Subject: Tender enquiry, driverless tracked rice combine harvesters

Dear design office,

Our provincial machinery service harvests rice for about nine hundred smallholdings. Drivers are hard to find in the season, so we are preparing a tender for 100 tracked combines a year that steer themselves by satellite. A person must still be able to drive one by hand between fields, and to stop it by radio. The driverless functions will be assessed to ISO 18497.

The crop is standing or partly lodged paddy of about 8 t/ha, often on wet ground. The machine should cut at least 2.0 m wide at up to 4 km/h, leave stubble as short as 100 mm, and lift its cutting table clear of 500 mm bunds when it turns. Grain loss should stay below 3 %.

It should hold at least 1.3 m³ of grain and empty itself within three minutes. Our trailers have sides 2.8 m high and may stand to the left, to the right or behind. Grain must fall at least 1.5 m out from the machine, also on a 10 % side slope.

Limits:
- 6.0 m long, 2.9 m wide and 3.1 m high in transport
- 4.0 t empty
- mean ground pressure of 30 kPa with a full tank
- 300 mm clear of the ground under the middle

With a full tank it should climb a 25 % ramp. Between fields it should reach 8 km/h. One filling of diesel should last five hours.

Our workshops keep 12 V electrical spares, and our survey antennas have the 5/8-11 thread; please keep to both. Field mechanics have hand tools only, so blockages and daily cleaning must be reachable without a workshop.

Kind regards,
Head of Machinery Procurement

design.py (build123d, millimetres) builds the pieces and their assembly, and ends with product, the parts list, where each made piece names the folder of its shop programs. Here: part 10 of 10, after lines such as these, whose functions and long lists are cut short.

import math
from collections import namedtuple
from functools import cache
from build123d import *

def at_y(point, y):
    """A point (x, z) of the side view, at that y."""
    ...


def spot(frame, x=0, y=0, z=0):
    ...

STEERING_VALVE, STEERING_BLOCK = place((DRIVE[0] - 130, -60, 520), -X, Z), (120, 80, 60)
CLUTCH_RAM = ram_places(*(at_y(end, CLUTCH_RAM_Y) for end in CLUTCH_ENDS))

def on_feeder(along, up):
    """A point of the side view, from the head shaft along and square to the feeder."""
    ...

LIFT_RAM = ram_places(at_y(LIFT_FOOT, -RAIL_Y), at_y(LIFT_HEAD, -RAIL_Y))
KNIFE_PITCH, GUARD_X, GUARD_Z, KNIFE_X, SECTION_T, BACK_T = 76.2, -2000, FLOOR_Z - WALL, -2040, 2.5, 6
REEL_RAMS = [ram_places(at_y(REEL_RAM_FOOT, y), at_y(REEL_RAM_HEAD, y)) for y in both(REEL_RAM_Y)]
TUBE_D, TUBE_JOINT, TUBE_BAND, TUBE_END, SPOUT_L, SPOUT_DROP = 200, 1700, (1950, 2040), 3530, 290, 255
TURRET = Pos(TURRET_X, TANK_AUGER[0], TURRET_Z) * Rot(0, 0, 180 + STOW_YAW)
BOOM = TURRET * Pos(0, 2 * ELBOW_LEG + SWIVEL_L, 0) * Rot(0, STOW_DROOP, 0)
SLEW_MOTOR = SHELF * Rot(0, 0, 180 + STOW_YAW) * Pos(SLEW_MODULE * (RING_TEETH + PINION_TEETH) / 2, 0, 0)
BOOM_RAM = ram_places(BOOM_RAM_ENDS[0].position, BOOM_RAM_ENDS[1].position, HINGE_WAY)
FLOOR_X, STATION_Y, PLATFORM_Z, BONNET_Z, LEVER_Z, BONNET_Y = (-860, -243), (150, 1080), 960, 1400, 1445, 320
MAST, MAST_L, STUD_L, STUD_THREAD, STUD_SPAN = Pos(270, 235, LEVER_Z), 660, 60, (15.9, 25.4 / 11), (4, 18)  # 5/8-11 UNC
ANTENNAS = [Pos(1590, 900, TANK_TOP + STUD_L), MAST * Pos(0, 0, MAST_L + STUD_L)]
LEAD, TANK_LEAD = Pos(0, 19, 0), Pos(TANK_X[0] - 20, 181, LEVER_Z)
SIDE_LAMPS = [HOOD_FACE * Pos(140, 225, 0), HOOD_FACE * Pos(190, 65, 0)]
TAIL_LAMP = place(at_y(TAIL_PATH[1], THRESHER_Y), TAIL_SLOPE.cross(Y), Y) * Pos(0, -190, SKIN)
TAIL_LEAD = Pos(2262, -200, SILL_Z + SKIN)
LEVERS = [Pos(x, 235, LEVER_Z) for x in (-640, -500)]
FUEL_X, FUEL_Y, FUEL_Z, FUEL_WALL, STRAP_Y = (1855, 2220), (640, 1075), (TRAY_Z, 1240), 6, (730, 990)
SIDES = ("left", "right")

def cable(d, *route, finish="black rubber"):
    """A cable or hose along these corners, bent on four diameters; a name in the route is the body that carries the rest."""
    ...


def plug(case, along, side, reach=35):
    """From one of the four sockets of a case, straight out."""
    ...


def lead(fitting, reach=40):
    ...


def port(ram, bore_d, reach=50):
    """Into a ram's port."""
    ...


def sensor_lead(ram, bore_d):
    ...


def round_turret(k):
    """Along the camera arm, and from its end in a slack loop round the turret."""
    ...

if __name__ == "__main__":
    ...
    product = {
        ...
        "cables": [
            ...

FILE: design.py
            *[cable(5, *lead(lever, 440 + 8 * k), (-680, 185 - 8 * k, 1000), (-790, 185 - 8 * k, 1000), *plug("gyro", 2 * k - 1, 1)[::-1]) for k, lever in enumerate(LEVERS)],

            cable(5, spot(ANTENNAS[1], 0, 19), *lead(MAST, 30), (-215, 270, 1415), (-215, 270, 915), (-215, 370, 915), (-788, 478, 915), (-788, 478, 985), (-788, 620, 985), *plug("receiver", 1, 1, 30)[::-1]),
            cable(5, spot(ANTENNAS[0], 0, -19), (1590, 881, 2096), (1590, 200, 2096), (525, 200, 2096), *lead(TANK_LEAD, 30),
                  (-800, 185, 1415), (-800, 640, 1225), *plug("receiver", 1, -1, 30)[::-1]),
            cable(8, *plug("fuses", -1, -1), (-325, 240, 750), (-325, 240, 915), (-610, 105, 915), (-610, 105, 835)),
            cable(6, (-450, 375, 740), (-450, 300, 740), (-440, 240, 740), (-440, 180, 740)),
            cable(6, (-690, 360, 768), (-690, 200, 768), (-700, 20, 600), spot(STEERING_VALVE, 40, 0, 170), spot(STEERING_VALVE, 40, 0, 110)),
            cable(5, (-450, 470, 763), (-450, 470, 810), (-560, 500, 840), (-690, 490, 840), (-690, 490, 783)),
            cable(6, (-660, 360, 720), (-660, 260, 708), (-200, 250, 708), (-200, 238, 618), (475, 238, 618), (475, 238, 660), (475, 480, 660), (475, 480, 780)),
            cable(12, (-420, 375, 728), (-420, 262, 728), (-220, 235, 728), (-220, 235, 600), (1905, 240, 600), (1905, 240, 800), (1860, 217, 1120), *plug("node", -1, -1, 50)[::-1]),
            cable(8, *plug("node", -1, 1), spot(SLEW_MOTOR, 22, 290, -110), spot(SLEW_MOTOR, 22, 280, -55), spot(SLEW_MOTOR, 22, 230, -55)),
            cable(5, *plug("node", 1, 1), (1812, 900, 1420), (1812, 900, 1718), (2070, 925, 1718), (2070, 925, 1765), (2097, 925, 1765)),
            cable(5, *plug("node", 1, -1), (1900, 100, 1150), (2250, -100, 1400), (2262, -100, 1640), spot(TAIL_LEAD, z=40), spot(TAIL_LEAD, z=-25), (2290, -620, 1575), *lead(TAIL_LAMP)[::-1]),
            *[cable(5, (-420, 505, 728), (-420, 550 + 8 * k, 728), (-255, 550 + 8 * k, 728), (-215, 240, 800), (-215, 200, 1040 + 8 * k), (8 * k - 60, 141, 1100), (8 * k - 60, 141, 1200), (25, -130, 1370), (30, -800, 1385), (30, -930, 1640), *lead(lamp, 22)[::-1])
              for k, lamp in enumerate(SIDE_LAMPS)],
            cable(5, (-450, 400, 763), (-450, 400, 800), (-675, 250, 820), (-675, -100, 820), (-440, -215, 720), "lift ram barrel", *sensor_lead(LIFT_RAM, 50)),
            *[cable(5, (-450, 420 + 15 * k, 763), (-450, 420 + 15 * k, 815), (-640, 280, 880 + 8 * k), (-650, -130, 890 + 8 * k), (-250, -170, 1045 + 8 * k), "header", at_y(on_feeder(-560, 90 + 8 * k), -215),
                    (-1000, -160, 780), (-1092, -150 + 30 * s, 850), (-1092, s * 1118, 850), (-1092, s * 1118, 733), (-1450, s * 1118, 733), (-1590, s * 1118, 620), f"{side} reel ram barrel", *sensor_lead(REEL_RAMS[k], 32))
              for k, (s, side) in enumerate(zip((-1, 1), SIDES))],
            cable(5, (1822, 315, 1280), (1822, 360, 1280), *round_turret(1), spot(TURRET, 90, 225, -480), "boom ram barrel", *sensor_lead(BOOM_RAM, 40)),
            cable(10, (1822, 315, 1300), (1822, 345, 1300), *round_turret(0), spot(TURRET, -130, 200, -300), spot(TURRET, -150, 190, 0),
                  spot(TURRET, -90, 190, 160), "boom", *(spot(BOOM, x, 0, z) for x, z in ((60, 150), (190, 145), (300, 107), (TUBE_JOINT - 130, 107), (TUBE_JOINT, 150), (TUBE_JOINT + 130, 110),
                  (TUBE_END - 80, 110), (TUBE_END, 115), (TUBE_END + SPOUT_L + 70, 115), (TUBE_END + SPOUT_L + 70, -60)))),
            # Oil: tank, pump, valves and return; to the steering valve and back; then the rams of header, reel, threshing clutch and boom
            cable(25, (-325, 880, 740), (-230, 880, 740), (430, 860, 740), (430, 760, 930), (305, 800, 930), (305, 705, 930)),
            cable(16, (305, 660, 890), (305, 660, 790), (250, 620, 705), (-300, 590, 705), (-560, 570, 730), (-690, 610, 730), (-690, 550, 730)),
            cable(16, (-660, 530, 783), (-660, 530, 860), (-540, 540, 860), (-540, 615, 860)),
            *[cable(10, (x, 360, 752), (x, 210, 752), (x, 110, 520 + up), spot(STEERING_VALVE, up, 110, 30), spot(STEERING_VALVE, up, 40, 30)) for x, up in ((-720, -25), (-665, 25))],
            cable(12, (-690, 385, 783), (-690, 385, 840), (-700, -100, 840), (-400, -215, 740), "lift ram barrel", *port(LIFT_RAM, 50)),
            *[cable(10, (-660, 385 + 15 * k, 783), (-660, 385 + 15 * k, 855 + 12 * k), (-670, -110, 860 + 12 * k), (-250, -170, 1020 + 12 * k), "header", at_y(on_feeder(-560, 60 + 12 * k), -215),
                    (-1000, -160, 760), (-1105, -150 + 30 * s, 840), (-1105, s * 1118, 840), (-1105, s * 1118, 745), (-1450, s * 1118, 745), (-1640, s * 1118, 600), f"{side} reel ram barrel", *port(REEL_RAMS[k], 32, 25))
              for k, (s, side) in enumerate(zip((-1, 1), SIDES))],
            cable(8, (-720, 385, 783), (-720, 385, 890), (-720, -137, 900), "clutch ram barrel", *port(CLUTCH_RAM, 25, 120)),
            cable(10, (-720, 360, 720), (-720, 230, 720), (-560, 215, 600), (-300, 215, 575), (1885, 215, 575), (1885, 215, 1000), (1870, 380, 1250), *round_turret(2), spot(TURRET, 110, 240, -470), "boom ram barrel", *port(BOOM_RAM, 40)),
            # Fuel, intake air and coolant
            cable(10, (sum(FUEL_X) / 2, sum(FUEL_Y) / 2, FUEL_Z[1] + 47), (sum(FUEL_X) / 2, sum(FUEL_Y) / 2, 1340), (1870, 1100, 1340), (1870, 1100, 600), (1700, 930, 615), (400, 930, 615),
                  (400, 815, 1000), (170, 830, 1000), (170, 790, 1000)),
            cable(6, (sum(FUEL_X) / 2 + 20, sum(FUEL_Y) / 2, FUEL_Z[1] + 47), (sum(FUEL_X) / 2 + 20, sum(FUEL_Y) / 2, 1340), (1890, 1100, 1340), (1890, 1100, 600), (1700, 915, 615), (415, 915, 615),
                  (415, 815, 1020), (170, 830, 1020), (170, 790, 1020)),
            cable(60, (450, 930, BONNET_Z), (450, 930, 1290), (470, 370, 1260), (368, 370, 1260)),
            cable(36, (-60, 935, 1310), (-60, 850, 1320), (30, 850, 1335), (30, 790, 1320)),
            cable(36, (-60, 935, 800), (-60, 850, 800), (30, 850, 860), (30, 790, 860)),
        ],
        "tools": [{"on": "Cutter bar-1", "at": (GUARD_X, 0, GUARD_Z), "payload_kg": 40}, {"on": "Spout-1", "at": spot(BOOM, TUBE_END + SPOUT_L / 2), "payload_kg": 20}],
        "carries": [{"on": ["Tank floor-1"], "newtons": 10300}, {"on": ["Seat-1"], "newtons": 1000}],
        "spec": {"grams": 3400000, "size": [5350, None, None], "volts": 12},
    }
